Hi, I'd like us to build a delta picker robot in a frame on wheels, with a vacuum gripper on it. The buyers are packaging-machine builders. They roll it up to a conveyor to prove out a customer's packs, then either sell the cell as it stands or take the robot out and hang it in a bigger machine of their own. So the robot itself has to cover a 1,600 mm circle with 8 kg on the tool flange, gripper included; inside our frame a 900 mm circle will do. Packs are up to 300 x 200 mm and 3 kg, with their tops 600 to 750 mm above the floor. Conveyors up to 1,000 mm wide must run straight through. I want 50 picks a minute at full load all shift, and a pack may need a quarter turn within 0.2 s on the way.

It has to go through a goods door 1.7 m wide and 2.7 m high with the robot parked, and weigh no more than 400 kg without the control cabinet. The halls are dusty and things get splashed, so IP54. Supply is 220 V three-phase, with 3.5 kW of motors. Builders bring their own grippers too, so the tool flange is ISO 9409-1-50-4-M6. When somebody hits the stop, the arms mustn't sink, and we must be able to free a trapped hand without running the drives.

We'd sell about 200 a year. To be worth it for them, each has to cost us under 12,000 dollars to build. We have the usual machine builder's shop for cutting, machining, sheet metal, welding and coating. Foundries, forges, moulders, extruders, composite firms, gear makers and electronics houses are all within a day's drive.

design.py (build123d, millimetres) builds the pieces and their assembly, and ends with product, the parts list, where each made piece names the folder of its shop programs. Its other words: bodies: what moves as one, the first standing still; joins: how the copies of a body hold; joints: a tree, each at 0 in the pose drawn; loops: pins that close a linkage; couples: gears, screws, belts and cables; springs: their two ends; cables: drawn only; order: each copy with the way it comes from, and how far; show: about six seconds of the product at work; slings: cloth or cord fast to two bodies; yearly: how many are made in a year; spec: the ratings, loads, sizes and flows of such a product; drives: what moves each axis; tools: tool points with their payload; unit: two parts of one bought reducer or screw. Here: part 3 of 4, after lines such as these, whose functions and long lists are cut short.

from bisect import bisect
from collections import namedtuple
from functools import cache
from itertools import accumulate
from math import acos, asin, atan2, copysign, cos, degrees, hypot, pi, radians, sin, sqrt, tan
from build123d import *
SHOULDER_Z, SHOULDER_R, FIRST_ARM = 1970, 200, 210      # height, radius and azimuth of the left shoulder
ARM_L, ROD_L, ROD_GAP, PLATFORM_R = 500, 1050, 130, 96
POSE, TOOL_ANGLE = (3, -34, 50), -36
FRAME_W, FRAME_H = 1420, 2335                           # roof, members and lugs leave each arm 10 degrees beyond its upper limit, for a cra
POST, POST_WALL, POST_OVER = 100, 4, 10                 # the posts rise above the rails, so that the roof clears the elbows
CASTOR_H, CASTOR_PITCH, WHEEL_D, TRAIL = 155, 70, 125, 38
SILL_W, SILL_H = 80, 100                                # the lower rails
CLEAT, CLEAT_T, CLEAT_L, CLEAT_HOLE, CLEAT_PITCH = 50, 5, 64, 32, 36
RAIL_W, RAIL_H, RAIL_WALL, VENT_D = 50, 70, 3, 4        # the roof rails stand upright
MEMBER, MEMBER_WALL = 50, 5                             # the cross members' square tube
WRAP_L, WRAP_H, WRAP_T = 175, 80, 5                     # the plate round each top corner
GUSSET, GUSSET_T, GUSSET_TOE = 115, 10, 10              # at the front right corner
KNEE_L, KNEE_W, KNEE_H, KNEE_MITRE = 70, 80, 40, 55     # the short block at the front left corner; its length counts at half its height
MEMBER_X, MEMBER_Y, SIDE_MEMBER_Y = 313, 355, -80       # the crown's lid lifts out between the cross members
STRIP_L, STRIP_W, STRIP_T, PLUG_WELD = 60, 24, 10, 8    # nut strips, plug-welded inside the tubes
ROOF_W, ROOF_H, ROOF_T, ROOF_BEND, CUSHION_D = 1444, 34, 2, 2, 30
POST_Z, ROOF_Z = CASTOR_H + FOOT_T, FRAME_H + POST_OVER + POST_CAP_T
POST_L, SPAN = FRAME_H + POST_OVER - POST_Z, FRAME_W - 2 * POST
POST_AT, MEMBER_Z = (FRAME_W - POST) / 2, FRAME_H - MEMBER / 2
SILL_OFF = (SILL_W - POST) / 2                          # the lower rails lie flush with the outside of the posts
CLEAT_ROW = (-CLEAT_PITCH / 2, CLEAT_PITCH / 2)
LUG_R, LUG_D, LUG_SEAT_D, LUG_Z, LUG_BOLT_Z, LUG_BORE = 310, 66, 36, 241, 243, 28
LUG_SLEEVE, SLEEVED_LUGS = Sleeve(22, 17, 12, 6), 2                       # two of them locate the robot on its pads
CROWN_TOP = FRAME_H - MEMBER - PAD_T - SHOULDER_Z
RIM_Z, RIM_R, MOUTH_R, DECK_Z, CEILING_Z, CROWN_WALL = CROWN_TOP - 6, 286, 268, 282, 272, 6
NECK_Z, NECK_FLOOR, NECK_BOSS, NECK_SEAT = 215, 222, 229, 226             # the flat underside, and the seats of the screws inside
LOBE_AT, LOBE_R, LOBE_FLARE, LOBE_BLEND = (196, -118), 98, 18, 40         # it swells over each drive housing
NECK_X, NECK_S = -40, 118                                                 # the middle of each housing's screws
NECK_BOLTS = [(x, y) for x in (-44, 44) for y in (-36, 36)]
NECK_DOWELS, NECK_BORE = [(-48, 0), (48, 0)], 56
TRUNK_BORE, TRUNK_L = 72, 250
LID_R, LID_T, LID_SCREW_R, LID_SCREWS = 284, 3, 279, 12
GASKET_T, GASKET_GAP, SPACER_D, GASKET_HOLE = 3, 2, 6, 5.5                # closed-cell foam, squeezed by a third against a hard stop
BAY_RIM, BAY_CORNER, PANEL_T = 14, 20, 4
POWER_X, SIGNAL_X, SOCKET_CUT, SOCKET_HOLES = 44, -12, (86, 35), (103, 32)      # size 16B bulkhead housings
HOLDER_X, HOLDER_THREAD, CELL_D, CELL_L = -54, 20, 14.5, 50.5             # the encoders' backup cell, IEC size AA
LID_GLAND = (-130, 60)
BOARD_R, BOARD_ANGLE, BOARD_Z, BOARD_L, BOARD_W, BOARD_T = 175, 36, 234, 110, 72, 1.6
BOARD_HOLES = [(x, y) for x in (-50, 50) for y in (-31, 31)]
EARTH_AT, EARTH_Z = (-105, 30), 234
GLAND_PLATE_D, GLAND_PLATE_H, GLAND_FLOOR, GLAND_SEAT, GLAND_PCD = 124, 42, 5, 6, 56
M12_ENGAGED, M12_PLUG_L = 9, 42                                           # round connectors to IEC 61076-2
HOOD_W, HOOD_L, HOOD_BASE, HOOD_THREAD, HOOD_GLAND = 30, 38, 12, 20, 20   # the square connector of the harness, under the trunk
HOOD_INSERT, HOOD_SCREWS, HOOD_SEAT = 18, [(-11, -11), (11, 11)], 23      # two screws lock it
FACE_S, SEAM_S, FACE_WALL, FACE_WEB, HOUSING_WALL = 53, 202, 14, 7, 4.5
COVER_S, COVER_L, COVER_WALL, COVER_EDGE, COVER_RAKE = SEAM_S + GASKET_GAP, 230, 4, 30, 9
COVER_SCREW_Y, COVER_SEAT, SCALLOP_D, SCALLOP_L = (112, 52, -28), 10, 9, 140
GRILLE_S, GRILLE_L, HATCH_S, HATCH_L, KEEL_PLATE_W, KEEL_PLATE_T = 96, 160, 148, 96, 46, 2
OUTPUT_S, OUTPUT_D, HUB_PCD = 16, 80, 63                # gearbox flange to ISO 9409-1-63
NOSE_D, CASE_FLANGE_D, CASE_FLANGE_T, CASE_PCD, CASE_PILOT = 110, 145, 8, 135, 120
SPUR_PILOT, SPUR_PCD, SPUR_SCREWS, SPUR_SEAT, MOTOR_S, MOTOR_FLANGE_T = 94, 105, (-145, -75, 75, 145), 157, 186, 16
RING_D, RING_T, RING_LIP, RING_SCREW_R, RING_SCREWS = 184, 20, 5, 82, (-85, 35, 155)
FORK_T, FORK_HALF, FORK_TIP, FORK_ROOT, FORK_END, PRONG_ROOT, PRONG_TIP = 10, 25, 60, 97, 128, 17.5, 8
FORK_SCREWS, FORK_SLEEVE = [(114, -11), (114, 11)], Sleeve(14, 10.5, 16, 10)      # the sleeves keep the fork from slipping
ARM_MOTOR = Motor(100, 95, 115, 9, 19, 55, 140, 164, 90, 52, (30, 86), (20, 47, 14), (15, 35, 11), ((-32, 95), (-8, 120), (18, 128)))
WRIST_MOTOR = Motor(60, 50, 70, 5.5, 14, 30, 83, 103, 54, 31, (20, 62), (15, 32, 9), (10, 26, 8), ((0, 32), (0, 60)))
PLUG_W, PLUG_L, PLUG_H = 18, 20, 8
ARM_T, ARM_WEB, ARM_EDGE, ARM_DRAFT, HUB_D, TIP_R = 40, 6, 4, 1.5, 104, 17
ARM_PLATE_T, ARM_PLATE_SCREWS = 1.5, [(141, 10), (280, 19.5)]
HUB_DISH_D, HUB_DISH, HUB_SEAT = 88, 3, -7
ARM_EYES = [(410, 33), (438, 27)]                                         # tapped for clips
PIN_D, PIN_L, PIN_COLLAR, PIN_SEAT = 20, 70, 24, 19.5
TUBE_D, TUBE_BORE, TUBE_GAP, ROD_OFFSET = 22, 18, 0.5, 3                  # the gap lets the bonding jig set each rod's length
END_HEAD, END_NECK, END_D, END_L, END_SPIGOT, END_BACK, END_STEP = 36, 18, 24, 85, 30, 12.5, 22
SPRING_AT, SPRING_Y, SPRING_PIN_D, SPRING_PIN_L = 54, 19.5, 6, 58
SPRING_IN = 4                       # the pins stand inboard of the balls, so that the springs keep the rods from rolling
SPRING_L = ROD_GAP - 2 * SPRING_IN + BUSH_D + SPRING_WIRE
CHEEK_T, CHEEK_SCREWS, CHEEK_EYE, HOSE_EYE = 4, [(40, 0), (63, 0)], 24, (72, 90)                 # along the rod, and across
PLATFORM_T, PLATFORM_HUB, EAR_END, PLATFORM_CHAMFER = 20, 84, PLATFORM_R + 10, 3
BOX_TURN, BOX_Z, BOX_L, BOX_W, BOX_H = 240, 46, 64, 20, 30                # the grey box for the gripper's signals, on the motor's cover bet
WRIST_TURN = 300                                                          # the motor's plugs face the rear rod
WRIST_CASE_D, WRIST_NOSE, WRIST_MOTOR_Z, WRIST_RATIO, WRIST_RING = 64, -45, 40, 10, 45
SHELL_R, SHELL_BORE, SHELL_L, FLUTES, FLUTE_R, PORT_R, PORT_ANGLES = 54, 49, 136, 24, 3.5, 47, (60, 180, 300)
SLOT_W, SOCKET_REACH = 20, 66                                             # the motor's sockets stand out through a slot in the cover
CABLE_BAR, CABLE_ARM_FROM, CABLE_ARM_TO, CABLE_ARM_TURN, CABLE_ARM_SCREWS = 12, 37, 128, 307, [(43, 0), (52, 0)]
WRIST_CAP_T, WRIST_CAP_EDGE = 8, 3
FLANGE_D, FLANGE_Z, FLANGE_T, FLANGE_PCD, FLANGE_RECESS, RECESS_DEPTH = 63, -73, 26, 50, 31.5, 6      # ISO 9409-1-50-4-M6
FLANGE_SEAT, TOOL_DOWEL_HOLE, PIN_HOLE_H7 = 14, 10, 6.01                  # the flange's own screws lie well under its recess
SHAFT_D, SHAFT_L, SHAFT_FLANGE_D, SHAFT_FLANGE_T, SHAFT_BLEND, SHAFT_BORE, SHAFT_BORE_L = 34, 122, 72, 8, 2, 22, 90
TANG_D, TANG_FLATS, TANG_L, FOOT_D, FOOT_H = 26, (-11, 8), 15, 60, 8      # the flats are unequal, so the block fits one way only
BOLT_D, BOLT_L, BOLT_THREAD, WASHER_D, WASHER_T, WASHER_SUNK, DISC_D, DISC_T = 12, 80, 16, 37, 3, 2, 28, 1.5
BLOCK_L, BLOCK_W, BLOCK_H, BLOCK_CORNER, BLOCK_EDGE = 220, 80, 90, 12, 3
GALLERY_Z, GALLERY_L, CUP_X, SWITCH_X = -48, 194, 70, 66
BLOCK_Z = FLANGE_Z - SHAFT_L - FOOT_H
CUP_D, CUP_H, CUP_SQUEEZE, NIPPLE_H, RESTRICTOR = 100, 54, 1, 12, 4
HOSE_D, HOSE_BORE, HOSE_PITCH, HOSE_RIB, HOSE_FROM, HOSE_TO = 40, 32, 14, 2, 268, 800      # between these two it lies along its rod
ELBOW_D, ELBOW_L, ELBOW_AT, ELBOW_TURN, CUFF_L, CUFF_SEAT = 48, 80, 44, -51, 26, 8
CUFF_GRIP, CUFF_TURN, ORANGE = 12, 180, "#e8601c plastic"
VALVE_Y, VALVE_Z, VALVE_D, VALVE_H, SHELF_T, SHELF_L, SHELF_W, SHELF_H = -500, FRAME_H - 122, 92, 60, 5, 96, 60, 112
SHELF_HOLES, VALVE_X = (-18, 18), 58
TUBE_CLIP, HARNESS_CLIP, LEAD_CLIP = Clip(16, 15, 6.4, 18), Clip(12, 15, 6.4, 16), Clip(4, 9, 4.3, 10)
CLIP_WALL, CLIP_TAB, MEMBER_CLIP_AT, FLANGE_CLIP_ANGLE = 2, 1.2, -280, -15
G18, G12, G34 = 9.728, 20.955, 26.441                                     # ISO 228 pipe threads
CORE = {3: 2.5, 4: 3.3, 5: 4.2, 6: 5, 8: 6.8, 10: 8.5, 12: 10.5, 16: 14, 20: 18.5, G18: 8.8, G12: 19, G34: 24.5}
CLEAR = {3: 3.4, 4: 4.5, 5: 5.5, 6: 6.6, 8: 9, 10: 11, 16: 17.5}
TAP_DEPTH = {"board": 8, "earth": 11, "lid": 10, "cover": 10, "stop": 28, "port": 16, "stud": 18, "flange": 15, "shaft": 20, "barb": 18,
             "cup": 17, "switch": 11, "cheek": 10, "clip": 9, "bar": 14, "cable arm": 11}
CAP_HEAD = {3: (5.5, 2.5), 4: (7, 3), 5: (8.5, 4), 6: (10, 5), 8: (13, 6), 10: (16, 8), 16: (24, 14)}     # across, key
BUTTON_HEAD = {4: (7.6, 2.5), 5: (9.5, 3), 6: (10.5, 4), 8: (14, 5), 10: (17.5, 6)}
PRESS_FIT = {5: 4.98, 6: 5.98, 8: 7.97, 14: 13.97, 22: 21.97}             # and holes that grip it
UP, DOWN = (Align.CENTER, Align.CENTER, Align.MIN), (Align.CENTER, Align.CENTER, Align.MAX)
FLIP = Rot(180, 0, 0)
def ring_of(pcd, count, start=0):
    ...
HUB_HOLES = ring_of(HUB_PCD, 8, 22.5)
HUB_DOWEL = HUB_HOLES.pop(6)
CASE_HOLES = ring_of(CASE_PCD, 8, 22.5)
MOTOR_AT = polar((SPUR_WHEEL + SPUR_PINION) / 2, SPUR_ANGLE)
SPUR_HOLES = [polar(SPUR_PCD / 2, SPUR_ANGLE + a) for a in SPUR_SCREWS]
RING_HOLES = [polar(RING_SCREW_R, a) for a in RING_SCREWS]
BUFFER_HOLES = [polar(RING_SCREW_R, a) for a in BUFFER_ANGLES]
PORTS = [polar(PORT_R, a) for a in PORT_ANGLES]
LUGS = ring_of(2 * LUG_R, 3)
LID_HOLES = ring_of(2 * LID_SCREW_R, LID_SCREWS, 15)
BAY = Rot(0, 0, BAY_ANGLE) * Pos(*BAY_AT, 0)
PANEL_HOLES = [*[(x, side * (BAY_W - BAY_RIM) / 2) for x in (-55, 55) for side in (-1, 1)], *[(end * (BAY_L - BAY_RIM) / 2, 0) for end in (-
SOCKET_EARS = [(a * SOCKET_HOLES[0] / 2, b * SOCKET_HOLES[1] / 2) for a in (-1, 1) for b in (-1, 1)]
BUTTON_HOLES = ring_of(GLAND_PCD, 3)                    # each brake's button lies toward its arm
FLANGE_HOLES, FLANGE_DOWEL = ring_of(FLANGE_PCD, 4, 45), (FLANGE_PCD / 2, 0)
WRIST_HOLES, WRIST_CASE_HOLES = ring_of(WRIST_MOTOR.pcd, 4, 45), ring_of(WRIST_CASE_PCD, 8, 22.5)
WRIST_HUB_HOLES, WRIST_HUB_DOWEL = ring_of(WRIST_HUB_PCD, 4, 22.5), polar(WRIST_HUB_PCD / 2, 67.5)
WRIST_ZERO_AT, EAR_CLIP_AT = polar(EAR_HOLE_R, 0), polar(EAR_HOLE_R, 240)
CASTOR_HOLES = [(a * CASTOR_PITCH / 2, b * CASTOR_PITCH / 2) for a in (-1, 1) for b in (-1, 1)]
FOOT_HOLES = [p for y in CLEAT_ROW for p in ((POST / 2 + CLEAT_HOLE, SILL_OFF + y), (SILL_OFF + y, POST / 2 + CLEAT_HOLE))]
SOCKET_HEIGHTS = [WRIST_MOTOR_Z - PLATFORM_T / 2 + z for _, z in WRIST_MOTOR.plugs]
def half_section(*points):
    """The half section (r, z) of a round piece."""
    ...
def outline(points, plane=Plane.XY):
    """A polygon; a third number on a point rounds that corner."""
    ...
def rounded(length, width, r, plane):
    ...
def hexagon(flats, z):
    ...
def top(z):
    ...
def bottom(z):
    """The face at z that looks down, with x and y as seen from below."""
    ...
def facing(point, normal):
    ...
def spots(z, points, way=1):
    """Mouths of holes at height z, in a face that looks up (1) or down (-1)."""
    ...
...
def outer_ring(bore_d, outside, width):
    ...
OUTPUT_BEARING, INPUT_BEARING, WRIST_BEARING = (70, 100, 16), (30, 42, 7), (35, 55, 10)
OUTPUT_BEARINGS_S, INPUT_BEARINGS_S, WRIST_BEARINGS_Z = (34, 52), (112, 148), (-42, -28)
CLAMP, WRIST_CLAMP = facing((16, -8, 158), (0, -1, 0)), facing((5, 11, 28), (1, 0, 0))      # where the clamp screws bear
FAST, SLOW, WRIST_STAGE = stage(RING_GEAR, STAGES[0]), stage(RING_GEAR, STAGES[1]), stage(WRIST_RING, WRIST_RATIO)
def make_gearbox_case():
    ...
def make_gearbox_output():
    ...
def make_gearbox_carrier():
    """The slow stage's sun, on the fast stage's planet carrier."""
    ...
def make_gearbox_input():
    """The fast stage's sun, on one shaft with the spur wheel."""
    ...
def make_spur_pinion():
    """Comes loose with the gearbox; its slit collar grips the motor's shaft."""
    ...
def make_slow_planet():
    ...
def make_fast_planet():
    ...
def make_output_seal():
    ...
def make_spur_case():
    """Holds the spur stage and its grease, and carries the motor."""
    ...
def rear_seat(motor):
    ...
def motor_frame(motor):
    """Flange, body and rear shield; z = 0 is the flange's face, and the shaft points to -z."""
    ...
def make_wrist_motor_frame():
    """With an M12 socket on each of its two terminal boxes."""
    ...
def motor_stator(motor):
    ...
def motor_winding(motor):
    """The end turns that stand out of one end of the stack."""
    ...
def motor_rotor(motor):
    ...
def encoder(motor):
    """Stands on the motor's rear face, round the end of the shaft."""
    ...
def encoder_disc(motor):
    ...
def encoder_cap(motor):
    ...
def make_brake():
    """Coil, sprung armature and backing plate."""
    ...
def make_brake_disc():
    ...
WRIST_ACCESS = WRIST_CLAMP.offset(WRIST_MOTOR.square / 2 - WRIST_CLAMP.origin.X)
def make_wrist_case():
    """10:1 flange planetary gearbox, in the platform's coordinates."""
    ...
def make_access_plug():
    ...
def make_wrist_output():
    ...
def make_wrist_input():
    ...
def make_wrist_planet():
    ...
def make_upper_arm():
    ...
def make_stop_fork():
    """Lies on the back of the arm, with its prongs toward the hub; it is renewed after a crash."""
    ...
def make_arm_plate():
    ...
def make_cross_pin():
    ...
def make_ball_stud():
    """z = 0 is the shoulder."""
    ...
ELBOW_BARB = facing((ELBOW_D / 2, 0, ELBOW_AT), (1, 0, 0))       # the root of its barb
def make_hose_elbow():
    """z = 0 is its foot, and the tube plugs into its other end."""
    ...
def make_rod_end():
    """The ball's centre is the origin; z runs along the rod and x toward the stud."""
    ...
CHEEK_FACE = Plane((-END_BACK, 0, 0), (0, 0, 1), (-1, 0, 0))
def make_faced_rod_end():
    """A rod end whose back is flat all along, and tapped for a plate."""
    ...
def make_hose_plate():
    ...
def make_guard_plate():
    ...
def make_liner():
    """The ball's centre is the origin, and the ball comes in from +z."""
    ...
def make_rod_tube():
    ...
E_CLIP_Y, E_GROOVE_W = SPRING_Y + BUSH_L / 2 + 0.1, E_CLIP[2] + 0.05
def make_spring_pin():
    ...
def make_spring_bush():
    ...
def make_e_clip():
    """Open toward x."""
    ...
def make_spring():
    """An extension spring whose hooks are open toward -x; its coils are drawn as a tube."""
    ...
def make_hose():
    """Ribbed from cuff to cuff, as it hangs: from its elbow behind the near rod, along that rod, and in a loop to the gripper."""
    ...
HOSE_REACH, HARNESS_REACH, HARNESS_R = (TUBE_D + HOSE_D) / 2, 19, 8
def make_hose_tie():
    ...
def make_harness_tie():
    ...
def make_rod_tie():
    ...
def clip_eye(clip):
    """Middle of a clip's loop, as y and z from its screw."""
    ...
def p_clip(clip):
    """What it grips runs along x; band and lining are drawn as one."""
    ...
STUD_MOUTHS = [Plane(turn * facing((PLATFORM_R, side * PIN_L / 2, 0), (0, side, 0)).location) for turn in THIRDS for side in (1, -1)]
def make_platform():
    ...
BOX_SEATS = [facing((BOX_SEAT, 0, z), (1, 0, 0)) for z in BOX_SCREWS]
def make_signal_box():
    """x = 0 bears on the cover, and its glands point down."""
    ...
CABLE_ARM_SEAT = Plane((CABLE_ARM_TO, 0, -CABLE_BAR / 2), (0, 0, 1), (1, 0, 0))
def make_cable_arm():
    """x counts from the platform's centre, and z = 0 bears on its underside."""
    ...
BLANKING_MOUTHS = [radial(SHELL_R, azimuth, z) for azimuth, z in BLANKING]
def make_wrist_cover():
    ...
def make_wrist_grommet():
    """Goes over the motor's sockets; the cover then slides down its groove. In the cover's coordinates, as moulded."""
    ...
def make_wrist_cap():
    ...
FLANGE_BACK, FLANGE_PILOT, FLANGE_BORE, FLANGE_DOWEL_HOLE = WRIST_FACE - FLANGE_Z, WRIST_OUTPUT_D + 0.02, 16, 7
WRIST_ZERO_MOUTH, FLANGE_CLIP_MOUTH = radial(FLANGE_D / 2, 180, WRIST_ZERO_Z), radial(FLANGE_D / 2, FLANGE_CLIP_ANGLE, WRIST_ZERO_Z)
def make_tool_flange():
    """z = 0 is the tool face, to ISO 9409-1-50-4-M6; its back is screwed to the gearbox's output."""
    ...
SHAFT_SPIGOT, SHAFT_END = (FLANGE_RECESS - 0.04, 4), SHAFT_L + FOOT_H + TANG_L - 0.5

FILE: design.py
def make_tool_shaft():
    """z = 0 bears on the tool flange."""
    (spigot, high), r, rim, tang = SHAFT_SPIGOT, SHAFT_D / 2, SHAFT_FLANGE_D / 2, TANG_D / 2
    with BuildPart() as shaft:
        revolve(outline([(0, high), (spigot / 2 - 0.5, high), (spigot / 2, high - 0.5), (spigot / 2, 0), (rim - 1, 0), (rim, -1),
                         (rim, 1 - SHAFT_FLANGE_T), (rim - 1, -SHAFT_FLANGE_T),
                         (r, -SHAFT_FLANGE_T, SHAFT_BLEND), (r, -SHAFT_L), (tang, -SHAFT_L), (tang, 0.5 - SHAFT_END), (tang - 0.5, -SHAFT_END),
                         (0, -SHAFT_END)], Plane.XZ), Axis.Z)
        bore([top(high)], SHAFT_BORE, SHAFT_BORE_L, point=True)
        tapped([bottom(-SHAFT_END)], 10, TAP_DEPTH["shaft"])
        bore(spots(0, FLANGE_HOLES), CLEAR[6], SHAFT_FLANGE_T)
        bore(spots(0, [FLANGE_DOWEL]), PRESS_FIT[6], SHAFT_FLANGE_T)
        with Locations((0, TANG_FLATS[0] - 5, -SHAFT_END), (0, TANG_FLATS[1] + 5, -SHAFT_END)):
            Box(TANG_D, 10, TANG_L, align=UP, mode=Mode.SUBTRACT)
    return shaft.part


FOOT_BORE = TANG_D + 0.1


def make_shaft_foot():
    r, hole = FOOT_D / 2, FOOT_BORE / 2
    return revolved((hole, 0), (r, 0), (r, FOOT_H - 3), (r - 3, FOOT_H), (hole + 0.6, FOOT_H), (hole, FOOT_H - 0.6))


SEAL_CORD, SEAL_SEAT, BLOCK_HOLE = 2, (15.2, 2.7), BOLT_D + 0.2
WASHER_Z, BOLT_Z = WASHER_SUNK - BLOCK_H, SHAFT_L + FOOT_H - SHAFT_END - BOLT_L       # where washer and screw head bear, from the block's top
DISC_H = (WASHER_Z - WASHER_T - BOLT_Z) / 2                                           # 2.25 when free


def tang_pocket():
    low, high = TANG_FLATS
    with BuildSketch() as pocket:
        Circle(TANG_D / 2 + 1)
        with Locations((0, (low + high) / 2)):
            Rectangle(2 * TANG_D, high - low + 0.1, mode=Mode.INTERSECT)
        fillet(pocket.vertices().filter_by(lambda v: abs(v.Y) > 1), 3.2)
    return pocket.sketch

def make_gripper_block():
    with BuildPart() as block:
        extrude(rounded(BLOCK_L, BLOCK_W, BLOCK_CORNER, Plane.XY), -BLOCK_H)
        fillet([e for f in block.faces().filter_by(Axis.Z) for e in f.edges()], BLOCK_EDGE)
        extrude(tang_pocket(), -TANG_L, mode=Mode.SUBTRACT)
        inlet = [facing((BLOCK_L / 2, 0, GALLERY_Z), (1, 0, 0))]
        cups, switch = spots(-BLOCK_H, [(-CUP_X, 0), (CUP_X, 0)], -1), spots(0, [(SWITCH_X, 0)])
        bore(inlet, CORE[G34], GALLERY_L, point=True)
        bore(inlet, G34, TAP_DEPTH["barb"])
        bore(cups, CORE[G12], BLOCK_H + GALLERY_Z)
        bore(cups, G12, TAP_DEPTH["cup"])
        bore(switch, CORE[G18], -GALLERY_Z)
        bore(switch, G18, TAP_DEPTH["switch"])
        bore([top(0)], BLOCK_HOLE, BLOCK_H)
        bore([bottom(-BLOCK_H)], WASHER_D + 0.4, WASHER_SUNK)
        bore([top(-TANG_L), bottom(WASHER_Z)], *SEAL_SEAT)
    return block.part


def make_block_seal():
    """Keeps air from creeping along the block's screw."""
    with BuildPart() as ring:
        Torus((BOLT_D + SEAL_CORD) / 2, SEAL_CORD / 2)
    return ring.part


def make_block_screw():
    r, end = BOLT_D / 2 - 0.01, -BOLT_L - BOLT_THREAD
    with BuildPart() as screw:
        revolve(half_section((0, end), (4.5, end), (5, end + 0.5), (5, -BOLT_L), (r, -BOLT_L), (r, 0), (9, 0), (9, 8), (8, 9), (0, 9)), Axis.Z)
        extrude(hexagon(6, 9), -5, mode=Mode.SUBTRACT)
    return screw.part


def make_disc_spring():
    """As squeezed; its inner edge stands on z = 0."""
    hole, rim = BLOCK_HOLE / 2, DISC_D / 2
    return revolved((hole, 0), (hole + 1.2, 0), (rim, DISC_H - DISC_T), (rim, DISC_H), (rim - 1.2, DISC_H), (hole, DISC_T))


def make_cup_nipple():
    jet, end = RESTRICTOR / 2, -NIPPLE_H - 8
    return revolved((6, 13), (G12 / 2, 13), (G12 / 2, 0), (33, 0), (35, -2), (35, -NIPPLE_H), (16, -NIPPLE_H), (16, -NIPPLE_H - 5),
                    (22, -NIPPLE_H - 5), (22, end), (6, end), (6, -6), (jet, -4), (jet, 0), (6, 2))


def make_cup():
    r, h = CUP_D / 2, CUP_H
    with BuildPart() as cup:
        revolve(outline([(16, 0), (37, 0, 3), (41, -20), (45, -24, 3), (46.5, -38), (r, -44, 4), (r, -h), (r - 3, -h), (r - 4, -45), (42, -39),
                         (40, -26), (36, -22), (33, -5), (16, -5)], Plane.XZ), Axis.Z)
    return cup.part


BARB_L = 36


def make_hose_barb():
    with BuildPart() as barb:
        revolve(half_section((0, -14), (G34 / 2, -14), (G34 / 2, 0), (HOSE_BORE / 2, 0), (HOSE_BORE / 2, BARB_L - 3), (HOSE_BORE / 2 - 1, BARB_L),
                             (0, BARB_L)), Axis.Z)
        extrude(hexagon(41, 0), CUFF_SEAT)
        bore([top(BARB_L)], 20, BARB_L + 14)
    return barb.part


def make_plain_cuff():
    return sleeve(HOSE_D - 2 * HOSE_RIB, HOSE_D + 4, 0, CUFF_L)


def make_hose_cuff():
    """The hose's end cuff with its toggle clamp; its nose grips the barb, and its mouth the hose."""
    with BuildPart() as cuff:
        add(make_plain_cuff())
        add(sleeve(HOSE_BORE, HOSE_D, 0, CUFF_GRIP))
        extrude(outline([(20, 3), (29, 3, 3), (44, 40, 3), (37, 43, 3), (20, 14)], Plane.XZ), 5, both=True)
    return cuff.part


def make_vacuum_switch():
    with BuildPart() as switch:
        revolve(half_section((0, -8), (G18 / 2, -8), (G18 / 2, 0), (8, 0), (8, 20), (5, 24), (0, 24)), Axis.Z)
        extrude(hexagon(19, 0), 7)
    return switch.part


def make_packet():
    with BuildPart() as packet:
        Box(116, 108, 82, align=DOWN)
        fillet(packet.edges(), 3)
        with Locations((0, 0, -80)):
            Box(132, 116, 8, align=DOWN)
    return packet.part


VALVE_PORTS = [radial(VALVE_D / 2 + 10, azimuth, 34) for azimuth in (60, 0)]      # to the hose, from the pump


def make_valve():
    r = VALVE_D / 2
    with BuildPart() as valve:
        revolve(outline([(0, 0), (r - 8, 0), (r - 8, 12), (r, 14), (r, 22), (r - 2, 22), (r - 2, 44), (r, 44), (r, VALVE_H, 8), (0, VALVE_H)],
                        Plane.XZ), Axis.Z)
        with Locations(top(16)), PolarLocations(r - 1, 6, 30):
            Cylinder(4, 36, align=UP)
        with Locations(*VALVE_PORTS):
            Cylinder(11, 24, align=DOWN)
        bore(VALVE_PORTS, 12, r + 12)
        bore(spots(0, [(0, y) for y in SHELF_HOLES], -1), 6, 12)
    return valve.part


def make_valve_shelf():
    """Hangs on the inner side of a cross member and reaches under it; z = 0 is its underside and x = 0 its back."""
    t = SHELF_T
    with BuildPart() as shelf:
        extrude(outline([(0, 0, 2 * t), (SHELF_L, 0), (SHELF_L, t), (t, t, t), (t, SHELF_H), (0, SHELF_H)], Plane.XZ), SHELF_W / 2, both=True)
        bore(spots(t, [(VALVE_X, y) for y in SHELF_HOLES]), CLEAR[6], t)
    return shelf.part


# ---- Fasteners
@cache
def cap_screw(d, length):
    head, key = CAP_HEAD[d]
    with BuildPart() as screw:
        revolve(half_section((0, -length), (d / 2 - 0.5, -length), (d / 2, 0.5 - length), (d / 2, 0), (head / 2, 0), (head / 2, 0.9 * d),
                             (head / 2 - 0.1 * d, d), (0, d)), Axis.Z)
        extrude(hexagon(key, d), -0.55 * d, mode=Mode.SUBTRACT)
    return screw.part


@cache
def button_screw(d, length):
    (head, key), high = BUTTON_HEAD[d], 0.55 * d
    with BuildPart() as screw:
        revolve(half_section((0, -length), (d / 2 - 0.5, -length), (d / 2, 0.5 - length), (d / 2, 0), (head / 2, 0), (head / 2, 0.15 * high),
                             (0.42 * head, 0.55 * high), (0.65 * key, high), (0, high)), Axis.Z)
        extrude(hexagon(key, high), -0.6 * high, mode=Mode.SUBTRACT)
    return screw.part


@cache
def sunk_screw(d, length):
    with BuildPart() as screw:
        revolve(half_section((0, -length), (d / 2 - 0.5, -length), (d / 2, 0.5 - length), (d / 2, -0.62 * d), (1.12 * d, 0), (0, 0)), Axis.Z)
        extrude(hexagon(0.6 * d, 0), -0.4 * d, mode=Mode.SUBTRACT)
    return screw.part


def lock_nut(d, flats, high):
    with BuildPart() as nut:
        extrude(hexagon(flats, 0), high)
        bore([top(high)], d, high)
    return nut.part


@cache
def dowel(d, length):
    return revolved((0, 0), (d / 2 - 0.6, 0), (d / 2, 0.6), (d / 2, length - 0.6), (d / 2 - 0.6, length), (0, length))


def hollow_dowel(size):
    r, hole, length = size.d / 2, size.bore / 2, size.length
    return revolved((hole, 0), (r - 0.5, 0), (r, 0.5), (r, length - 0.5), (r - 0.5, length), (hole, length))


# ---- Where everything stands
def spot(place, x=0, y=0, z=0):
    return (place * Pos(x, y, z)).position


def way(place, x=0, y=0, z=0):
    return (spot(place, x, y, z) - place.position).normalized()


def seats(places, points, z, heads=1):
    """Places of screws that bear at height z, with their heads up (1) or down (-1)."""
    return [p * Pos(x, y, z) * (Pos() if heads > 0 else FLIP) for p in places for x, y in points]


def along_z(places, *heights):
    return [place * Pos(0, 0, z) for place in places for z in heights]


BASE = Pos(0, 0, SHOULDER_Z) * Rot(0, 0, FIRST_ARM)
LEGS = [BASE * turn for turn in THIRDS]
DRIVES = [leg * Pos(SHOULDER_R, 0, 0) * Rot(90, 0, 0) for leg in LEGS]
ARMS = [drive * Rot(0, 0, -angle) for drive, angle in zip(DRIVES, POSE)]
PINIONS = [drive * Pos(*MOTOR_AT, 0) for drive in DRIVES]
MOTORS, COVERS, RINGS = along_z(PINIONS, MOTOR_S), along_z(DRIVES, COVER_S), along_z(DRIVES, FACE_S - RING_T)
HATCHES, GRILLES = [d * HATCH.location for d in DRIVES], [c * GRILLE.location for c in COVERS]
ELBOWS = [arm * Pos(ARM_L, 0, 0) for arm in ARMS]


def platform_centre():
    """Where the three rod lengths meet, below the elbows."""
    a, b, c = (elbow.position - way(leg, x=1) * PLATFORM_R for elbow, leg in zip(ELBOWS, LEGS))
    u, v = a - c, b - c
    n = u.cross(v)
    middle = c + (v * u.dot(u) - u * v.dot(v)).cross(n) / (2 * n.dot(n))
    return middle - n.normalized() * sqrt(ROD_L ** 2 - (middle - c).length ** 2)


def arm_angles(x, y, z):
    """The three arms' angles that bring the platform to a point."""
    angles = []
    for drive in DRIVES:
        p = spot(drive.inverse(), x, y, z) + Vector(PLATFORM_R, 0, 0)
        reach = hypot(p.X, p.Y)
        angles.append(degrees(atan2(-p.Y, p.X) - acos((ARM_L ** 2 + reach ** 2 + p.Z ** 2 - ROD_L ** 2) / (2 * ARM_L * reach))))
    return angles


def rod_ends(k, side):
    """Upper and lower end of one rod of leg k; side 1 is away from the motor."""
    across = way(LEGS[k], y=1)
    ball = ELBOWS[k].position + across * (side * ROD_GAP / 2)
    run = (CENTRE + way(LEGS[k], x=PLATFORM_R) * PLATFORM_R - ELBOWS[k].position).normalized()
    inward = (across - run * across.dot(run)).normalized() * -side
    return Plane(ball, inward, run).location, Plane(ball + run * ROD_L, inward, -run).location


CENTRE = platform_centre()
PLATFORM = Pos(CENTRE) * Rot(0, 0, FIRST_ARM)
WRIST, TOOL = PLATFORM * Rot(0, 0, WRIST_TURN), Pos(CENTRE) * Rot(0, 0, TOOL_ANGLE)
WRIST_DRIVE, WRIST_SHELL = WRIST * Pos(0, 0, WRIST_MOTOR_Z) * Rot(0, 0, -90), WRIST * Pos(0, 0, PLATFORM_T / 2)
FLANGE, BLOCK = TOOL * Pos(0, 0, FLANGE_Z), TOOL * Pos(0, 0, BLOCK_Z)
CUPS = [BLOCK * Pos(x, 0, -BLOCK_H) for x in (-CUP_X, CUP_X)]
BARB = BLOCK * facing((BLOCK_L / 2, 0, GALLERY_Z), (1, 0, 0)).location
RODS = [rod_ends(k, side) for k in range(3) for side in (1, -1)]
ENDS = [end for rod in RODS for end in rod]
TUBES = [upper * Pos(-ROD_OFFSET, 0, 0) for upper, _ in RODS]
STUDS = [e * turn * Pos(0, 0, PIN_L / 2) for e in ELBOWS for turn in (FLIP, Pos())] + [PLATFORM * m.location for m in STUD_MOUTHS]
SPRINGS = [(k, spot(RODS[2 * k][end], SPRING_IN, y, SPRING_AT), spot(RODS[2 * k + 1][end], SPRING_IN, -y, SPRING_AT))
           for k in range(3) for end in (0, 1) for y in (-SPRING_Y, SPRING_Y)]
SPRING_PLACES = [Plane((a + b) / 2, (b - a).cross(way(RODS[2 * k][n // 2 % 2], y=1)), b - a).location * Pos(0, 0, -SPRING_L / 2)
                 for n, (k, a, b) in enumerate(SPRINGS)]                  # the hooks' mouths face the balls
SPRING_PINS = [end * Pos(SPRING_IN, 0, SPRING_AT) * Rot(90, 0, 0) for end in ENDS]
PIN_ENDS = [pin * turn for pin in SPRING_PINS for turn in (Pos(), FLIP)]
HOSE_ROD, HARNESS_ROD = TUBES[3] * Rot(0, 0, -70), TUBES[4] * Rot(0, 0, 180)
HOSE_TIES, HARNESS_TIES = [HOSE_FROM + HOSE_PITCH * n for n in (1, 10, 19, 28, 37)], (220, 440, 660, 840)
ROD_TIES = [(0, 130), (0, 390), (0, 720), (2, 140), (2, 350), (2, 900), (5, 330)]
FACED = (4, 6)                                          # the far and the near end at the right elbow
CHEEKS = [ENDS[n] * CHEEK_FACE.location for n in FACED]
HOSE_ELBOW = CHEEKS[1] * Pos(*HOSE_EYE, 0) * Rot(0, 0, ELBOW_TURN) * FLIP
HOSE_ENDS = [HOSE_ELBOW * ELBOW_BARB.offset(1).location, BARB * Pos(0, 0, CUFF_SEAT)]
HOSE_WAY = [(spot(place, *at), way(place, *heading)) for place, at, heading in (
    (HOSE_ENDS[0], (0, 0, 0), (0, 0, 1)), (HOSE_ENDS[0], (0, 0, CUFF_L + 2), (0, 0, 1)), (RODS[3][0], (30, 0, 150), (-0.1, -0.6, 0.8)),
    (HOSE_ROD, (HOSE_REACH, 0, HOSE_FROM), (0, 0, 1)), (HOSE_ROD, (HOSE_REACH, 0, HOSE_TO), (0, 0, 1)), (RODS[3][0], (31, 0, 886), (0.3, 0.65, 0.7)),
    (Pos(CENTRE), (215, -84, 56), (0.8, -0.35, -0.5)), (Pos(CENTRE), (312, -164, -80), (0, -0.3, -0.95)),
    (Pos(CENTRE), (222, -152, -226), (-0.8, 0.35, -0.48)), (HOSE_ENDS[1], (0, 0, CUFF_L + 2), (0, 0, -1)), (HOSE_ENDS[1], (0, 0, CUFF_GRIP), (0, 0, -1)))]
CLIPPED = [(1, 0), (1, 1), (2, 1)]                      # the arms, and the screws of their front plates, that carry a clip
EYE_CLIPS = [arm * Pos(*ARM_EYES[0], -ARM_T / 2) * FLIP for arm in ARMS[1:]]
SIGNAL_BOX = WRIST_SHELL * Rot(0, 0, BOX_TURN) * Pos(SHELL_R, 0, BOX_Z)
ARM_CLIPS = [ARMS[k] * Pos(*ARM_PLATE_SCREWS[n], -ARM_T / 2 - ARM_PLATE_T) * FLIP for k, n in CLIPPED]
PLATE_SEATS = [seat for k, arm in enumerate(ARMS) for side in (1, -1) for n, at in enumerate(ARM_PLATE_SCREWS)
               for seat in seats([arm], [at], side * (ARM_T / 2 + ARM_PLATE_T + CLIP_TAB * (side < 0 and (k, n) in CLIPPED)), side)]
CABLE_ARM = PLATFORM * Rot(0, 0, CABLE_ARM_TURN) * Pos(0, 0, -PLATFORM_T / 2)
LEAD_CLIPS = [PLATFORM * Pos(*EAR_CLIP_AT, -PLATFORM_T / 2) * Rot(0, 0, 240) * FLIP,
              FLANGE * Plane(FLANGE_CLIP_MOUTH.origin, (0, 0, -1), FLANGE_CLIP_MOUTH.z_dir).location]
WRIST_PLUGS = [WRIST_SHELL * radial(SOCKET_REACH - M12_ENGAGED, 0, z).location for z in SOCKET_HEIGHTS]

SIDES = [Rot(0, 0, 90 * k) for k in range(4)]
CORNERS = [side * Pos(-POST_AT, -POST_AT, 0) for side in SIDES]
SILLS = [side * Pos(0, SILL_OFF - POST_AT, POST_Z + SILL_H / 2) for side in SIDES]
CLEATS = [sill * Rot(0, 0, turn) * Pos(-SPAN / 2, 0, SILL_H / 2) for sill in SILLS for turn in (0, 180)]
NUT_STRIPS = [tube * face.offset(-POST_WALL - STRIP_T).location
              for tubes, faces in ((along_z(CORNERS, POST_Z), POST_SEATS), (SILLS, SILL_SEATS)) for tube in tubes for face in faces]
CASTORS = [Pos(corner.position) * Rot(0, 0, 180 * (corner.position.X > 0)) for corner in CORNERS]
WHEELS = [castor * Pos(TRAIL, 0, WHEEL_D / 2) * Rot(90, 0, 0) for castor in CASTORS]
GUSSET_AT = Plane((SPAN / 2, 2 * POST_WALL + GUSSET_T - FRAME_W / 2, FRAME_H - RAIL_H), (-1, 0, 0), (0, -1, 0)).location
KNEE_AT = Pos(-SPAN / 2, -POST_AT, FRAME_H - RAIL_H - KNEE_H / 2)
RAIL_Z = FRAME_H - RAIL_H / 2
LONG_MEMBERS = [side * Pos(0, -MEMBER_X, MEMBER_Z) for side in SIDES[1::2]]
SIDE_MEMBERS = [Pos(end * (MEMBER_X + (MEMBER + SIDE_MEMBER) / 2), y, MEMBER_Z) for end in (1, -1) for y in (SIDE_MEMBER_Y, MEMBER_Y)]
TUBE_CLIPS = [*ARM_CLIPS[:2], EYE_CLIPS[0], LONG_MEMBERS[0] * MEMBER_CLIP_SEAT.location]
PADS = [leg * Pos(LUG_R, 0, CROWN_TOP) for leg in LEGS]
LID = BASE * Pos(0, 0, RIM_Z)
BAY_FACE = BASE * BAY * Pos(0, 0, NECK_Z) * FLIP
PANEL = BAY_FACE * Pos(0, 0, GASKET_GAP)
POWER, SIGNAL, HOLDER = (PANEL * Pos(x, 0, PANEL_T) * Rot(0, 0, 90) for x in (POWER_X, SIGNAL_X, HOLDER_X))
BOARD = BASE * Rot(0, 0, BOARD_ANGLE) * Pos(BOARD_R, 0, BOARD_Z) * Rot(0, 0, -90)
EARTH = BASE * Pos(*EARTH_AT, EARTH_Z) * Rot(0, 0, -70)
TRUNK = BASE * Pos(0, 0, NECK_Z - TRUNK_L)
GLAND_PLATE = TRUNK * Pos(0, 0, -GLAND_PLATE_H)
BUTTONS, TRUNK_SOCKET = seats([GLAND_PLATE], BUTTON_HOLES, 0, -1), GLAND_PLATE * Rot(0, 0, 60) * FLIP
HOOD = TRUNK_SOCKET * Pos(0, 0, HOOD_BASE)
HARNESS_CLIPS = [ARM_CLIPS[2], EYE_CLIPS[1], CABLE_ARM * CABLE_ARM_SEAT.location]      # two on the rear arm and one on the platform's bar
SHELF = Pos(MEMBER_X - MEMBER / 2 - SHELF_T, VALVE_Y, VALVE_Z - SHELF_T)
VALVE = SHELF * Pos(VALVE_X, 0, SHELF_T)
TERMINALS = {"supply": -30, "brake 1": -9, "brake 2": 3, "brake 3": 15, "buttons": 33}                   # along the board's inner edge
CELL_HEADER, BACKUP_HEADERS = (-36, 22), [(x, 22) for x in (-12, 4, 20, 36)]                             # upright, one for each encoder

# Each kind of screw: standard, diameter, length, places. All but the earth screw go in with medium thread locker, as do the ball studs
# and stop pins; the joints of necks, trunk and wrist cover get liquid flange sealant. Neither is drawn
SCREWS = {
    "Castor screw": ("ISO7380", 8, 16, seats(CASTORS, CASTOR_HOLES, CASTOR_H - 4, -1)),
    "Foot screw": ("ISO7380", 8, 25, seats(CORNERS, FOOT_HOLES, CASTOR_H, -1)),
    "Cleat screw": ("ISO7380", 8, 20, [p for c in CLEATS for y in CLEAT_ROW
                                       for p in (c * Pos(CLEAT_HOLE, y, CLEAT_T), c * facing((CLEAT_T, y, CLEAT_HOLE), (1, 0, 0)).location)]),
    "Roof screw": ("ISO7380", 10, 16, seats([Pos()], ROOF_HOLES, ROOF_Z + ROOF_T)),
    "Lug bolt": ("ISO4762", 16, 70, seats([BASE], LUGS, LUG_BOLT_Z, -1)),
    "Neck screw": ("ISO4762", 10, 25, seats([BASE], all_necks(NECK_BOLTS), NECK_SEAT)),
    "Trunk screw": ("ISO4762", 5, 25, seats([BASE], PORTS, NECK_SEAT)),
    "Gland plate screw": ("ISO4762", 5, 50, seats([GLAND_PLATE], PORTS, GLAND_SEAT, -1)),
    "Hood screw": ("ISO4762", 3, 30, seats([HOOD], HOOD_SCREWS, HOOD_SEAT)),
    "Board screw": ("ISO4762", 3, 8, seats([BOARD], BOARD_HOLES, BOARD_T)),
    "Earth screw": ("ISO4762", 5, 10, seats([EARTH], [(0, 0)], LOCK_WASHER_T + EARTH_LUG_T)),
    "Lid screw": ("ISO7380", 4, 12, seats([LID], LID_HOLES, LID_T)),
    "Panel screw": ("ISO7380", 4, 12, seats([PANEL], PANEL_HOLES, PANEL_T)),
    "Receptacle screw": ("ISO4762", 4, 10, seats([POWER, SIGNAL], SOCKET_EARS, 5)),
    "Gearbox screw": ("ISO4762", 5, 20, seats(DRIVES, CASE_HOLES, FACE_S - CASE_FLANGE_T, -1)),
    "Spur case screw": ("ISO4762", 5, 45, seats(DRIVES, SPUR_HOLES, SPUR_SEAT)),
    "Motor screw": ("ISO4762", 8, 25, seats(MOTORS, ring_of(ARM_MOTOR.pcd, 4, 45), ARM_MOTOR.square / 10)),
    "Clamp screw": ("ISO4762", 5, 16, [pinion * CLAMP.location for pinion in PINIONS]),
    "Access screw": ("ISO7380", 4, 10, seats(HATCHES, HATCH_SCREWS, GASKET_GAP + KEEL_PLATE_T)),
    "Grille screw": ("ISO7380", 4, 8, seats(GRILLES, GRILLE_SCREWS, KEEL_PLATE_T)),
    "Cover screw": ("ISO4762", 4, 20, seats(COVERS, COVER_SCREWS, COVER_SEAT)),
    "Ring screw": ("ISO10642", 5, 30, seats(RINGS, RING_HOLES, 0, -1)),
    "Hub screw": ("ISO4762", 6, 35, seats(ARMS, HUB_HOLES, HUB_SEAT, -1)),
    "Stop screw": ("ISO4762", 10, 35, seats(ARMS, FORK_SCREWS, ARM_T / 2 + FORK_T)),
    "Plate screw": ("ISO7380", 5, 12, PLATE_SEATS),
    "Rod plate screw": ("ISO7380", 5, 12, seats(CHEEKS, CHEEK_SCREWS, CHEEK_T)),
    "Elbow screw": ("ISO7380", 8, 16, seats(CHEEKS[1:], [HOSE_EYE], CHEEK_T)),
    "Clip screw": ("ISO7380", 6, 12, along_z([*EYE_CLIPS, HARNESS_CLIPS[2]], CLIP_TAB)),
    "Box screw": ("ISO4762", 4, 16, [SIGNAL_BOX * seat.location for seat in BOX_SEATS]),
    "Cable arm screw": ("ISO4762", 4, 20, seats([CABLE_ARM], CABLE_ARM_SCREWS, -CABLE_BAR, -1)),
    "Tube clip screw": ("ISO7380", 5, 8, along_z(TUBE_CLIPS[3:], CLIP_TAB)),
    "Lead clip screw": ("ISO7380", 4, 8, along_z(LEAD_CLIPS, CLIP_TAB)),
    "Wrist gearbox screw": ("ISO4762", 4, 16, seats([WRIST], WRIST_CASE_HOLES, PLATFORM_T / 2)),
    "Wrist motor screw": ("ISO4762", 5, 16, seats([WRIST_DRIVE], WRIST_HOLES, WRIST_MOTOR.square / 10)),
    "Wrist clamp screw": ("ISO4762", 4, 12, [WRIST * WRIST_CLAMP.location]),
    "Wrist cover screw": ("ISO4762", 5, 30, seats([WRIST], PORTS, -PLATFORM_T / 2, -1)),
    "Wrist cap screw": ("ISO10642", 5, 20, seats([WRIST_SHELL], PORTS, SHELL_L + WRIST_CAP_T)),
    "Blanking screw": ("ISO7380", 4, 6, [WRIST_SHELL * mouth.location for mouth in BLANKING_MOUTHS]),
    "Flange screw": ("ISO4762", 5, 16, seats([FLANGE], WRIST_HUB_HOLES, FLANGE_SEAT, -1)),
    "Tool screw": ("ISO4762", 6, 20, seats([FLANGE], FLANGE_HOLES, -SHAFT_FLANGE_T, -1)),
    "Valve screw": ("ISO7380", 6, 12, seats([SHELF], [(VALVE_X, y) for y in SHELF_HOLES], 0, -1)),
}


def copies(piece, places):
    return [place * piece for place in places]


def screws(kind):
    standard, d, length, places = SCREWS[kind]
    return copies({"ISO4762": cap_screw, "ISO7380": button_screw, "ISO10642": sunk_screw}[standard](d, length), places)


def windings(places, motor):
    return [p for place in places for p in (place * Pos(0, 0, motor.stack[0]) * FLIP, place * Pos(0, 0, motor.stack[1]))]


if __name__ == "__main__":
    assembly = Compound(children=[
        *copies(make_post(), along_z(CORNERS, POST_Z)),  # Post
        *copies(make_foot_plate(), along_z(CORNERS, CASTOR_H)),  # Foot plate
        *copies(make_post_cap(), along_z(CORNERS, FRAME_H + POST_OVER)),  # Post cap
        *copies(make_roof_rail(), [side * Pos(0, (RAIL_W - FRAME_W) / 2, RAIL_Z) for side in SIDES]),  # Roof rail
        *copies(make_long_member(), LONG_MEMBERS),  # Long member
        Pos(0, MEMBER_Y, MEMBER_Z) * make_short_member(),  # Short member-1
        *copies(make_side_member(), SIDE_MEMBERS),  # Side member
        *copies(make_pad(), PADS),  # Pad
        *copies(hollow_dowel(LUG_SLEEVE), along_z(PADS[:SLEEVED_LUGS], LUG_SLEEVE.pressed - LUG_SLEEVE.length)),  # Lug sleeve
        *copies(make_corner_plate(), [c * Pos(-POST / 2, -POST / 2, FRAME_H - WRAP_H) for c in CORNERS]),  # Corner plate
        GUSSET_AT * make_gusset(),  # Gusset-1
        KNEE_AT * make_corner_block(),  # Corner block-1
        *copies(make_lower_rail(), SILLS),  # Lower rail
        *copies(make_cleat(), CLEATS),  # Cleat
        *copies(make_nut_strip(), NUT_STRIPS),  # Nut strip
        Pos(0, 0, ROOF_Z) * make_roof(),  # Roof-1
        *copies(make_cushion(), along_z(LONG_MEMBERS, MEMBER / 2)),  # Roof cushion
        *copies(make_castor_plate(), CASTORS),  # Castor plate
        *copies(make_castor_fork(), CASTORS),  # Castor fork
        *copies(make_castor_wheel(), WHEELS),  # Castor wheel
        *copies(make_castor_tyre(), WHEELS),  # Castor tyre
        BASE * make_crown(),  # Crown-1
        *copies(make_crown_filter(), seats(LEGS, [LOBE_AT], 0)),  # Crown filter

        LID * Pos(0, 0, -GASKET_GAP) * make_lid_seal(),  # Lid seal-1
        LID * make_lid(),  # Lid-1
        BAY_FACE * make_panel_gasket(),  # Panel gasket-1
        PANEL * make_connector_panel(),  # Connector panel-1
        *copies(make_spacer(), seats(DRIVES, COVER_SCREWS, SEAM_S) + seats(HATCHES, HATCH_SCREWS, 0) + seats([BAY_FACE], PANEL_HOLES, 0)),  # Gasket spacer
        SIGNAL * make_receptacle(),  # Signal receptacle-1
        POWER * make_receptacle(),  # Power receptacle-1
        HOLDER * make_cell_holder(),  # Cell holder-1
        HOLDER * Pos(0, 0, -PANEL_T - 5) * lock_nut(HOLDER_THREAD, 24, 5),  # Holder nut-1
        HOLDER * sleeve(7, 8.2, HOLDER_FLOOR, HOLDER_FLOOR + CONTACT_L),  # Holder contact-1
        HOLDER * Pos(0, 0, CAP_FLOOR - CELL_L) * make_cell(),  # Backup cell-1
        HOLDER * make_cell_cap(),  # Holder cap-1
        BOARD * make_board(),  # Interface board-1
        EARTH * make_lock_washer(),  # Earth lock washer-1
        EARTH * Pos(0, 0, LOCK_WASHER_T) * make_earth_lug(),  # Earth lug-1
        TRUNK * make_trunk(),  # Trunk-1
        GLAND_PLATE * make_gland_plate(),  # Gland plate-1
        LID * Pos(*LID_GLAND, LID_T) * make_gland(),  # Gland-1
        LID * Pos(*LID_GLAND, -5) * lock_nut(12, 17, 5),  # Gland nut-1
        *copies(make_brake_button(), BUTTONS),  # Brake button
        TRUNK_SOCKET * make_trunk_socket(),  # Trunk socket-1
        HOOD * make_trunk_hood(),  # Trunk hood-1
        WRIST_PLUGS[0] * make_plug(),  # Power plug-1
        WRIST_PLUGS[1] * make_plug(),  # Signal plug-1
        *copies(make_drive_housing(), DRIVES),  # Drive housing
        *copies(dowel(8, 20), seats([BASE], all_necks(NECK_DOWELS), NECK_Z - 12)),  # Neck dowel
        *copies(make_access_gasket(), HATCHES),  # Access gasket
        *copies(make_access_plate(), along_z(HATCHES, GASKET_GAP)),  # Access plate
        *copies(make_cover_gasket(), along_z(DRIVES, SEAM_S)),  # Cover gasket
        *copies(make_motor_cover(), COVERS),  # Motor cover
        *copies(make_grille(), GRILLES),  # Grille
        *copies(make_cover_filter(), along_z(GRILLES, -COVER_WALL)),  # Cover filter
        *copies(make_face_ring(), RINGS),  # Face ring
        *copies(make_buffer(), seats(RINGS, BUFFER_HOLES, 0, -1)),  # Buffer
        *copies(make_gearbox_case(), DRIVES),  # Gearbox case
        *copies(make_output_seal(), DRIVES),  # Gearbox seal
        *copies(outer_ring(*OUTPUT_BEARING), along_z(DRIVES, *OUTPUT_BEARINGS_S)),  # Output bearing outer
        *copies(inner_ring(*OUTPUT_BEARING), along_z(ARMS, *OUTPUT_BEARINGS_S)),  # Output bearing inner
        *copies(make_gearbox_output(), ARMS),  # Gearbox output
        *copies(make_slow_planet(), seats(ARMS, ring_of(SLOW[2], 3), 0)),  # Slow planet
        *copies(make_gearbox_carrier(), DRIVES),  # Gearbox carrier
        *copies(make_fast_planet(), seats(DRIVES, ring_of(FAST[2], 3), 0)),  # Fast planet
        *copies(make_gearbox_input(), DRIVES),  # Gearbox input
        *copies(outer_ring(*INPUT_BEARING), along_z(DRIVES, *INPUT_BEARINGS_S)),  # Input bearing outer
        *copies(inner_ring(*INPUT_BEARING), along_z(DRIVES, *INPUT_BEARINGS_S)),  # Input bearing inner
        *copies(make_spur_case(), DRIVES),  # Spur case
        *copies(make_spur_pinion(), PINIONS),  # Spur pinion
        *copies(motor_frame(ARM_MOTOR), MOTORS),  # Motor frame
        *copies(motor_stator(ARM_MOTOR), MOTORS),  # Motor stator
        *copies(motor_winding(ARM_MOTOR), windings(MOTORS, ARM_MOTOR)),  # Motor winding
        *copies(motor_rotor(ARM_MOTOR), MOTORS),  # Motor rotor
        *copies(outer_ring(*ARM_MOTOR.front), along_z(MOTORS, 2)),  # Front bearing outer
        *copies(inner_ring(*ARM_MOTOR.front), along_z(MOTORS, 2)),  # Front bearing inner
        *copies(outer_ring(*ARM_MOTOR.rear), along_z(MOTORS, rear_seat(ARM_MOTOR))),  # Rear bearing outer
        *copies(inner_ring(*ARM_MOTOR.rear), along_z(MOTORS, rear_seat(ARM_MOTOR))),  # Rear bearing inner
        *copies(make_brake(), MOTORS),  # Brake
        *copies(make_brake_disc(), MOTORS),  # Brake disc
        *copies(encoder(ARM_MOTOR), MOTORS),  # Encoder
        *copies(encoder_disc(ARM_MOTOR), MOTORS),  # Encoder disc
        *copies(encoder_cap(ARM_MOTOR), MOTORS),  # Encoder cap
        *copies(make_upper_arm(), ARMS),  # Upper arm
        *copies(make_arm_plate(), along_z(ARMS, ARM_T / 2, -ARM_T / 2 - ARM_PLATE_T)),  # Arm plate
        *copies(make_stop_fork(), along_z(ARMS, ARM_T / 2)),  # Stop fork
        *copies(hollow_dowel(FORK_SLEEVE), seats(ARMS, FORK_SCREWS, ARM_T / 2 - FORK_SLEEVE.pressed)),  # Fork sleeve
        *copies(dowel(6, 16), seats(ARMS, [HUB_DOWEL], OUTPUT_S - 9)),  # Hub dowel
        *copies(make_cross_pin(), ELBOWS),  # Cross pin
        *copies(make_ball_stud(), STUDS),  # Ball stud
        *copies(make_rod_tube(), along_z(TUBES, END_L + TUBE_GAP)),  # Rod tube
        *copies(make_rod_end(), [end for n, end in enumerate(ENDS) if n not in FACED]),  # Rod end
        *copies(make_faced_rod_end(), [ENDS[n] for n in FACED]),  # Faced rod end
        CHEEKS[0] * make_guard_plate(),  # Guard plate-1
        CHEEKS[1] * make_hose_plate(),  # Hose plate-1
        *copies(make_liner(), [end * Rot(0, 90, 0) for end in ENDS]),  # Liner
        *copies(make_spring_pin(), SPRING_PINS),  # Spring pin
        *copies(make_spring_bush(), along_z(PIN_ENDS, SPRING_Y)),  # Spring bush
        *copies(make_e_clip(), along_z(PIN_ENDS, E_CLIP_Y)),  # E-clip
        *copies(make_spring(), SPRING_PLACES),  # Spring
        PLATFORM * make_platform(),  # Platform-1
        WRIST * make_wrist_case(),  # Wrist gearbox case-1
        WRIST * WRIST_ACCESS.location * make_access_plug(),  # Access plug-1
        *copies(outer_ring(*WRIST_BEARING), along_z([WRIST], *WRIST_BEARINGS_Z)),  # Wrist bearing outer
        *copies(inner_ring(*WRIST_BEARING), along_z([TOOL], *WRIST_BEARINGS_Z)),  # Wrist bearing inner
        TOOL * make_wrist_output(),  # Wrist gearbox output-1
        *copies(make_wrist_planet(), seats([TOOL], ring_of(WRIST_STAGE[2], 3), 0)),  # Wrist planet
        WRIST * make_wrist_input(),  # Wrist gearbox input-1
        WRIST_DRIVE * make_wrist_motor_frame(),  # Wrist motor frame-1
        WRIST_DRIVE * motor_stator(WRIST_MOTOR),  # Wrist motor stator-1
        *copies(motor_winding(WRIST_MOTOR), windings([WRIST_DRIVE], WRIST_MOTOR)),  # Wrist motor winding
        WRIST_DRIVE * motor_rotor(WRIST_MOTOR),  # Wrist motor rotor-1
        WRIST_DRIVE * Pos(0, 0, 2) * outer_ring(*WRIST_MOTOR.front),  # Wrist front bearing outer-1
        WRIST_DRIVE * Pos(0, 0, 2) * inner_ring(*WRIST_MOTOR.front),  # Wrist front bearing inner-1
        WRIST_DRIVE * Pos(0, 0, rear_seat(WRIST_MOTOR)) * outer_ring(*WRIST_MOTOR.rear),  # Wrist rear bearing outer-1
        WRIST_DRIVE * Pos(0, 0, rear_seat(WRIST_MOTOR)) * inner_ring(*WRIST_MOTOR.rear),  # Wrist rear bearing inner-1
        WRIST_DRIVE * encoder(WRIST_MOTOR),  # Wrist encoder-1
        WRIST_DRIVE * encoder_disc(WRIST_MOTOR),  # Wrist encoder disc-1
        WRIST_DRIVE * encoder_cap(WRIST_MOTOR),  # Wrist encoder cap-1
        WRIST_SHELL * make_wrist_cover(),  # Wrist cover-1
        WRIST_SHELL * Pos(0, 0, SHELL_L) * make_wrist_cap(),  # Wrist cap-1
        WRIST_SHELL * make_wrist_grommet(),  # Wrist grommet-1
        CABLE_ARM * make_cable_arm(),  # Cable arm-1
        SIGNAL_BOX * make_signal_box(),  # Signal box-1
        FLANGE * make_tool_flange(),  # Tool flange-1
        FLANGE * Pos(*WRIST_HUB_DOWEL, FLANGE_BACK - FLANGE_DOWEL_HOLE) * dowel(5, 12),  # Flange dowel-1
        FLANGE * Pos(*FLANGE_DOWEL, -SHAFT_FLANGE_T) * dowel(6, 16),  # Tool dowel-1
        FLANGE * make_tool_shaft(),  # Tool shaft-1
        BLOCK * make_shaft_foot(),  # Shaft foot-1
        BLOCK * make_gripper_block(),  # Gripper block-1
        *copies(make_block_seal(), along_z([BLOCK], -TANG_L - SEAL_SEAT[1] + SEAL_CORD / 2, WASHER_Z + SEAL_SEAT[1] - SEAL_CORD / 2)),  # Block seal
        BLOCK * sleeve(BOLT_D + 1, WASHER_D, WASHER_Z - WASHER_T, WASHER_Z),  # Block washer-1
        *copies(make_disc_spring(), [BLOCK * Pos(0, 0, WASHER_Z - WASHER_T) * FLIP, BLOCK * Pos(0, 0, BOLT_Z)]),  # Disc spring
        BLOCK * Pos(0, 0, BOLT_Z) * FLIP * make_block_screw(),  # Block screw-1
        *copies(make_cup_nipple(), CUPS),  # Cup nipple
        *copies(make_cup(), along_z(CUPS, -NIPPLE_H)),  # Suction cup
        BARB * make_hose_barb(),  # Hose barb-1
        HOSE_ENDS[1] * Rot(0, 0, CUFF_TURN) * make_hose_cuff(),  # Hose cuff-1
        BLOCK * Pos(SWITCH_X, 0, 0) * make_vacuum_switch(),  # Vacuum switch-1
        CUPS[0] * Pos(-4, 0, CUP_SQUEEZE - NIPPLE_H - CUP_H) * make_packet(),  # Packet-1
        Pos() * make_hose(),  # Hose-1
        *copies(make_hose_tie(), along_z([HOSE_ROD], *HOSE_TIES)),  # Hose tie
        *copies(make_harness_tie(), along_z([HARNESS_ROD], *HARNESS_TIES)),  # Harness tie
        *copies(make_rod_tie(), [TUBES[rod] * Pos(0, 0, z) for rod, z in ROD_TIES]),  # Rod tie
        *copies(p_clip(TUBE_CLIP), TUBE_CLIPS),  # Tube clip
        *copies(p_clip(HARNESS_CLIP), HARNESS_CLIPS),  # Harness clip
        *copies(p_clip(LEAD_CLIP), LEAD_CLIPS),  # Lead clip
        HOSE_ELBOW * make_hose_elbow(),  # Hose elbow-1
        HOSE_ENDS[0] * make_plain_cuff(),  # Elbow cuff-1
        SHELF * make_valve_shelf(),  # Valve shelf-1
        VALVE * make_valve(),  # Vacuum valve-1
        *screws("Castor screw"),  # Castor screw
        *screws("Foot screw"),  # Foot screw
        *screws("Cleat screw"),  # Cleat screw
        *screws("Roof screw"),  # Roof screw
        *screws("Lug bolt"),  # Lug bolt
        *screws("Neck screw"),  # Neck screw
        *screws("Trunk screw"),  # Trunk screw
        *screws("Gland plate screw"),  # Gland plate screw
        *screws("Board screw"),  # Board screw
        *screws("Earth screw"),  # Earth screw
        *screws("Lid screw"),  # Lid screw
        *screws("Panel screw"),  # Panel screw
        *screws("Receptacle screw"),  # Receptacle screw
        *screws("Gearbox screw"),  # Gearbox screw
        *screws("Spur case screw"),  # Spur case screw
        *screws("Motor screw"),  # Motor screw
        *screws("Clamp screw"),  # Clamp screw
        *screws("Access screw"),  # Access screw
        *screws("Grille screw"),  # Grille screw
        *screws("Cover screw"),  # Cover screw
        *screws("Ring screw"),  # Ring screw
        *screws("Hub screw"),  # Hub screw
        *screws("Stop screw"),  # Stop screw
        *screws("Plate screw"),  # Plate screw
        *screws("Rod plate screw"),  # Rod plate screw
        *screws("Elbow screw"),  # Elbow screw
        *screws("Clip screw"),  # Clip screw
        *screws("Box screw"),  # Box screw
        *screws("Hood screw"),  # Hood screw
        *screws("Cable arm screw"),  # Cable arm screw
        *screws("Tube clip screw"),  # Tube clip screw
        *screws("Lead clip screw"),  # Lead clip screw
        *screws("Wrist gearbox screw"),  # Wrist gearbox screw
        *screws("Wrist motor screw"),  # Wrist motor screw
        *screws("Wrist clamp screw"),  # Wrist clamp screw
        *screws("Wrist cover screw"),  # Wrist cover screw
        *screws("Wrist cap screw"),  # Wrist cap screw
        *screws("Flange screw"),  # Flange screw
        *screws("Blanking screw"),  # Blanking screw
        *screws("Tool screw"),  # Tool screw
        *screws("Valve screw"),  # Valve screw
    ])


# ---- Cables and hoses
def point(body, place, at, heading):
    return [body, list(spot(place, *at)), list(way(place, *heading))]


def run(body, corners, r):
    """A cable's way along straight lines that are joined by bends of radius r."""
    corners = [Vector(c) for c in corners]
    ways = [(b - a).normalized() for a, b in zip(corners, corners[1:])]
    marks = [(corners[0], ways[0])]
    for corner, a, b in zip(corners[1:], ways, ways[1:]):
        back = r * tan(radians(a.get_angle(b)) / 2)
        marks += [(corner - a * back, a), (corner + b * back, b)]
    marks.append((corners[-1], ways[-1]))
    return [[body, list(p), list(d)] for k, (p, d) in enumerate(marks) if not k or (p - marks[k - 1][0]).length > 1]


def up_to(place, at, level):
    """Straight up from a terminal to a level in the crown."""
    start = spot(place, *at)
    return [start, Vector(start.X, start.Y, SHOULDER_Z + level)]


def from_socket(socket, x, y, level):
    return up_to(socket, (x, y, -20), level)


def from_header(header, level):
    return up_to(BOARD, (*header, BOARD_T + 7), level)


def down_trunk(fitting, back, level):
    """From a level in the crown down to the back of a socket or button."""
    return up_to(fitting, (0, 0, -back), level)[::-1]


def from_board(terminal, reach=45):
    return [spot(BOARD, TERMINALS[terminal], -BOARD_W / 2 + y, BOARD_T + 4) for y in (1, -reach)]


def to_motor(k, plug, level, beside=0):
    """Down a neck and along the top of the motor to one of its three plugs."""
    (dx, ds), (x, z), high = ((-13, 0), (3, 11), (12, -6))[plug], ARM_MOTOR.plugs[plug], ARM_MOTOR.square / 2 + 7
    neck = [spot(DRIVES[k], NECK_X + dx + beside, y, NECK_S + ds) for y in (level, MOTOR_AT[1] + high)]
    return neck + [spot(MOTORS[k], at + beside, high, s) for at, s in ((NECK_X + dx - MOTOR_AT[0], 12), (x, z - 35), (x, z - PLUG_L / 2))]


def gripped(body, place, clip, heading=1, across=0, out=0):
    """Straight through a clip."""
    y, z = clip_eye(clip)
    return [point(body, place, (end * heading * clip.band / 2, y + across, z + out), (heading, 0, 0)) for end in (-1, 1)]


def waypoints(body, place, *pairs):
    return [point(body, place, at, heading) for at, heading in pairs]


def harness(across, out):
    """From the hood under the trunk, in a loop to the rear arm, past its elbow and down its left rod. across and out place it in the bundle."""
    bundle, mouth = Pos(-across, out, SHOULDER_Z), HOOD.position.Z - SHOULDER_Z - HOOD_L - HOOD_GLAND
    fixed = waypoints("frame", bundle, ((0, 0, mouth + HOOD_GLAND), (0, 0, -1)), ((0, 0, mouth), (0, 0, -1)))
    loop = waypoints("frame", bundle, ((-52, 20, -330), (-0.4, 0.3, -0.85)), ((-96, 85, -392), (-0.35, 0.95, 0)), ((-112, 160, -320), (0.15, 0.5, 0.85)))
    loop += waypoints("rear arm", bundle, ((-58, 290, -190), (0.3, 0.9, 0.25)))
    arm = [mark for clip in HARNESS_CLIPS[:2] for mark in gripped("rear arm", clip, HARNESS_CLIP, 1, across, out)]
    arm.append(point("rear arm", ARMS[2], (490, -25 - across, -150 - out), (0.3, -1, -0.3)))
    rod = [point("rod 5", HARNESS_ROD, (HARNESS_REACH + out, across, z), (0, 0, 1)) for z in (HARNESS_TIES[0] - 30, HARNESS_TIES[-1] + 10)]
    return fixed + loop + arm + rod
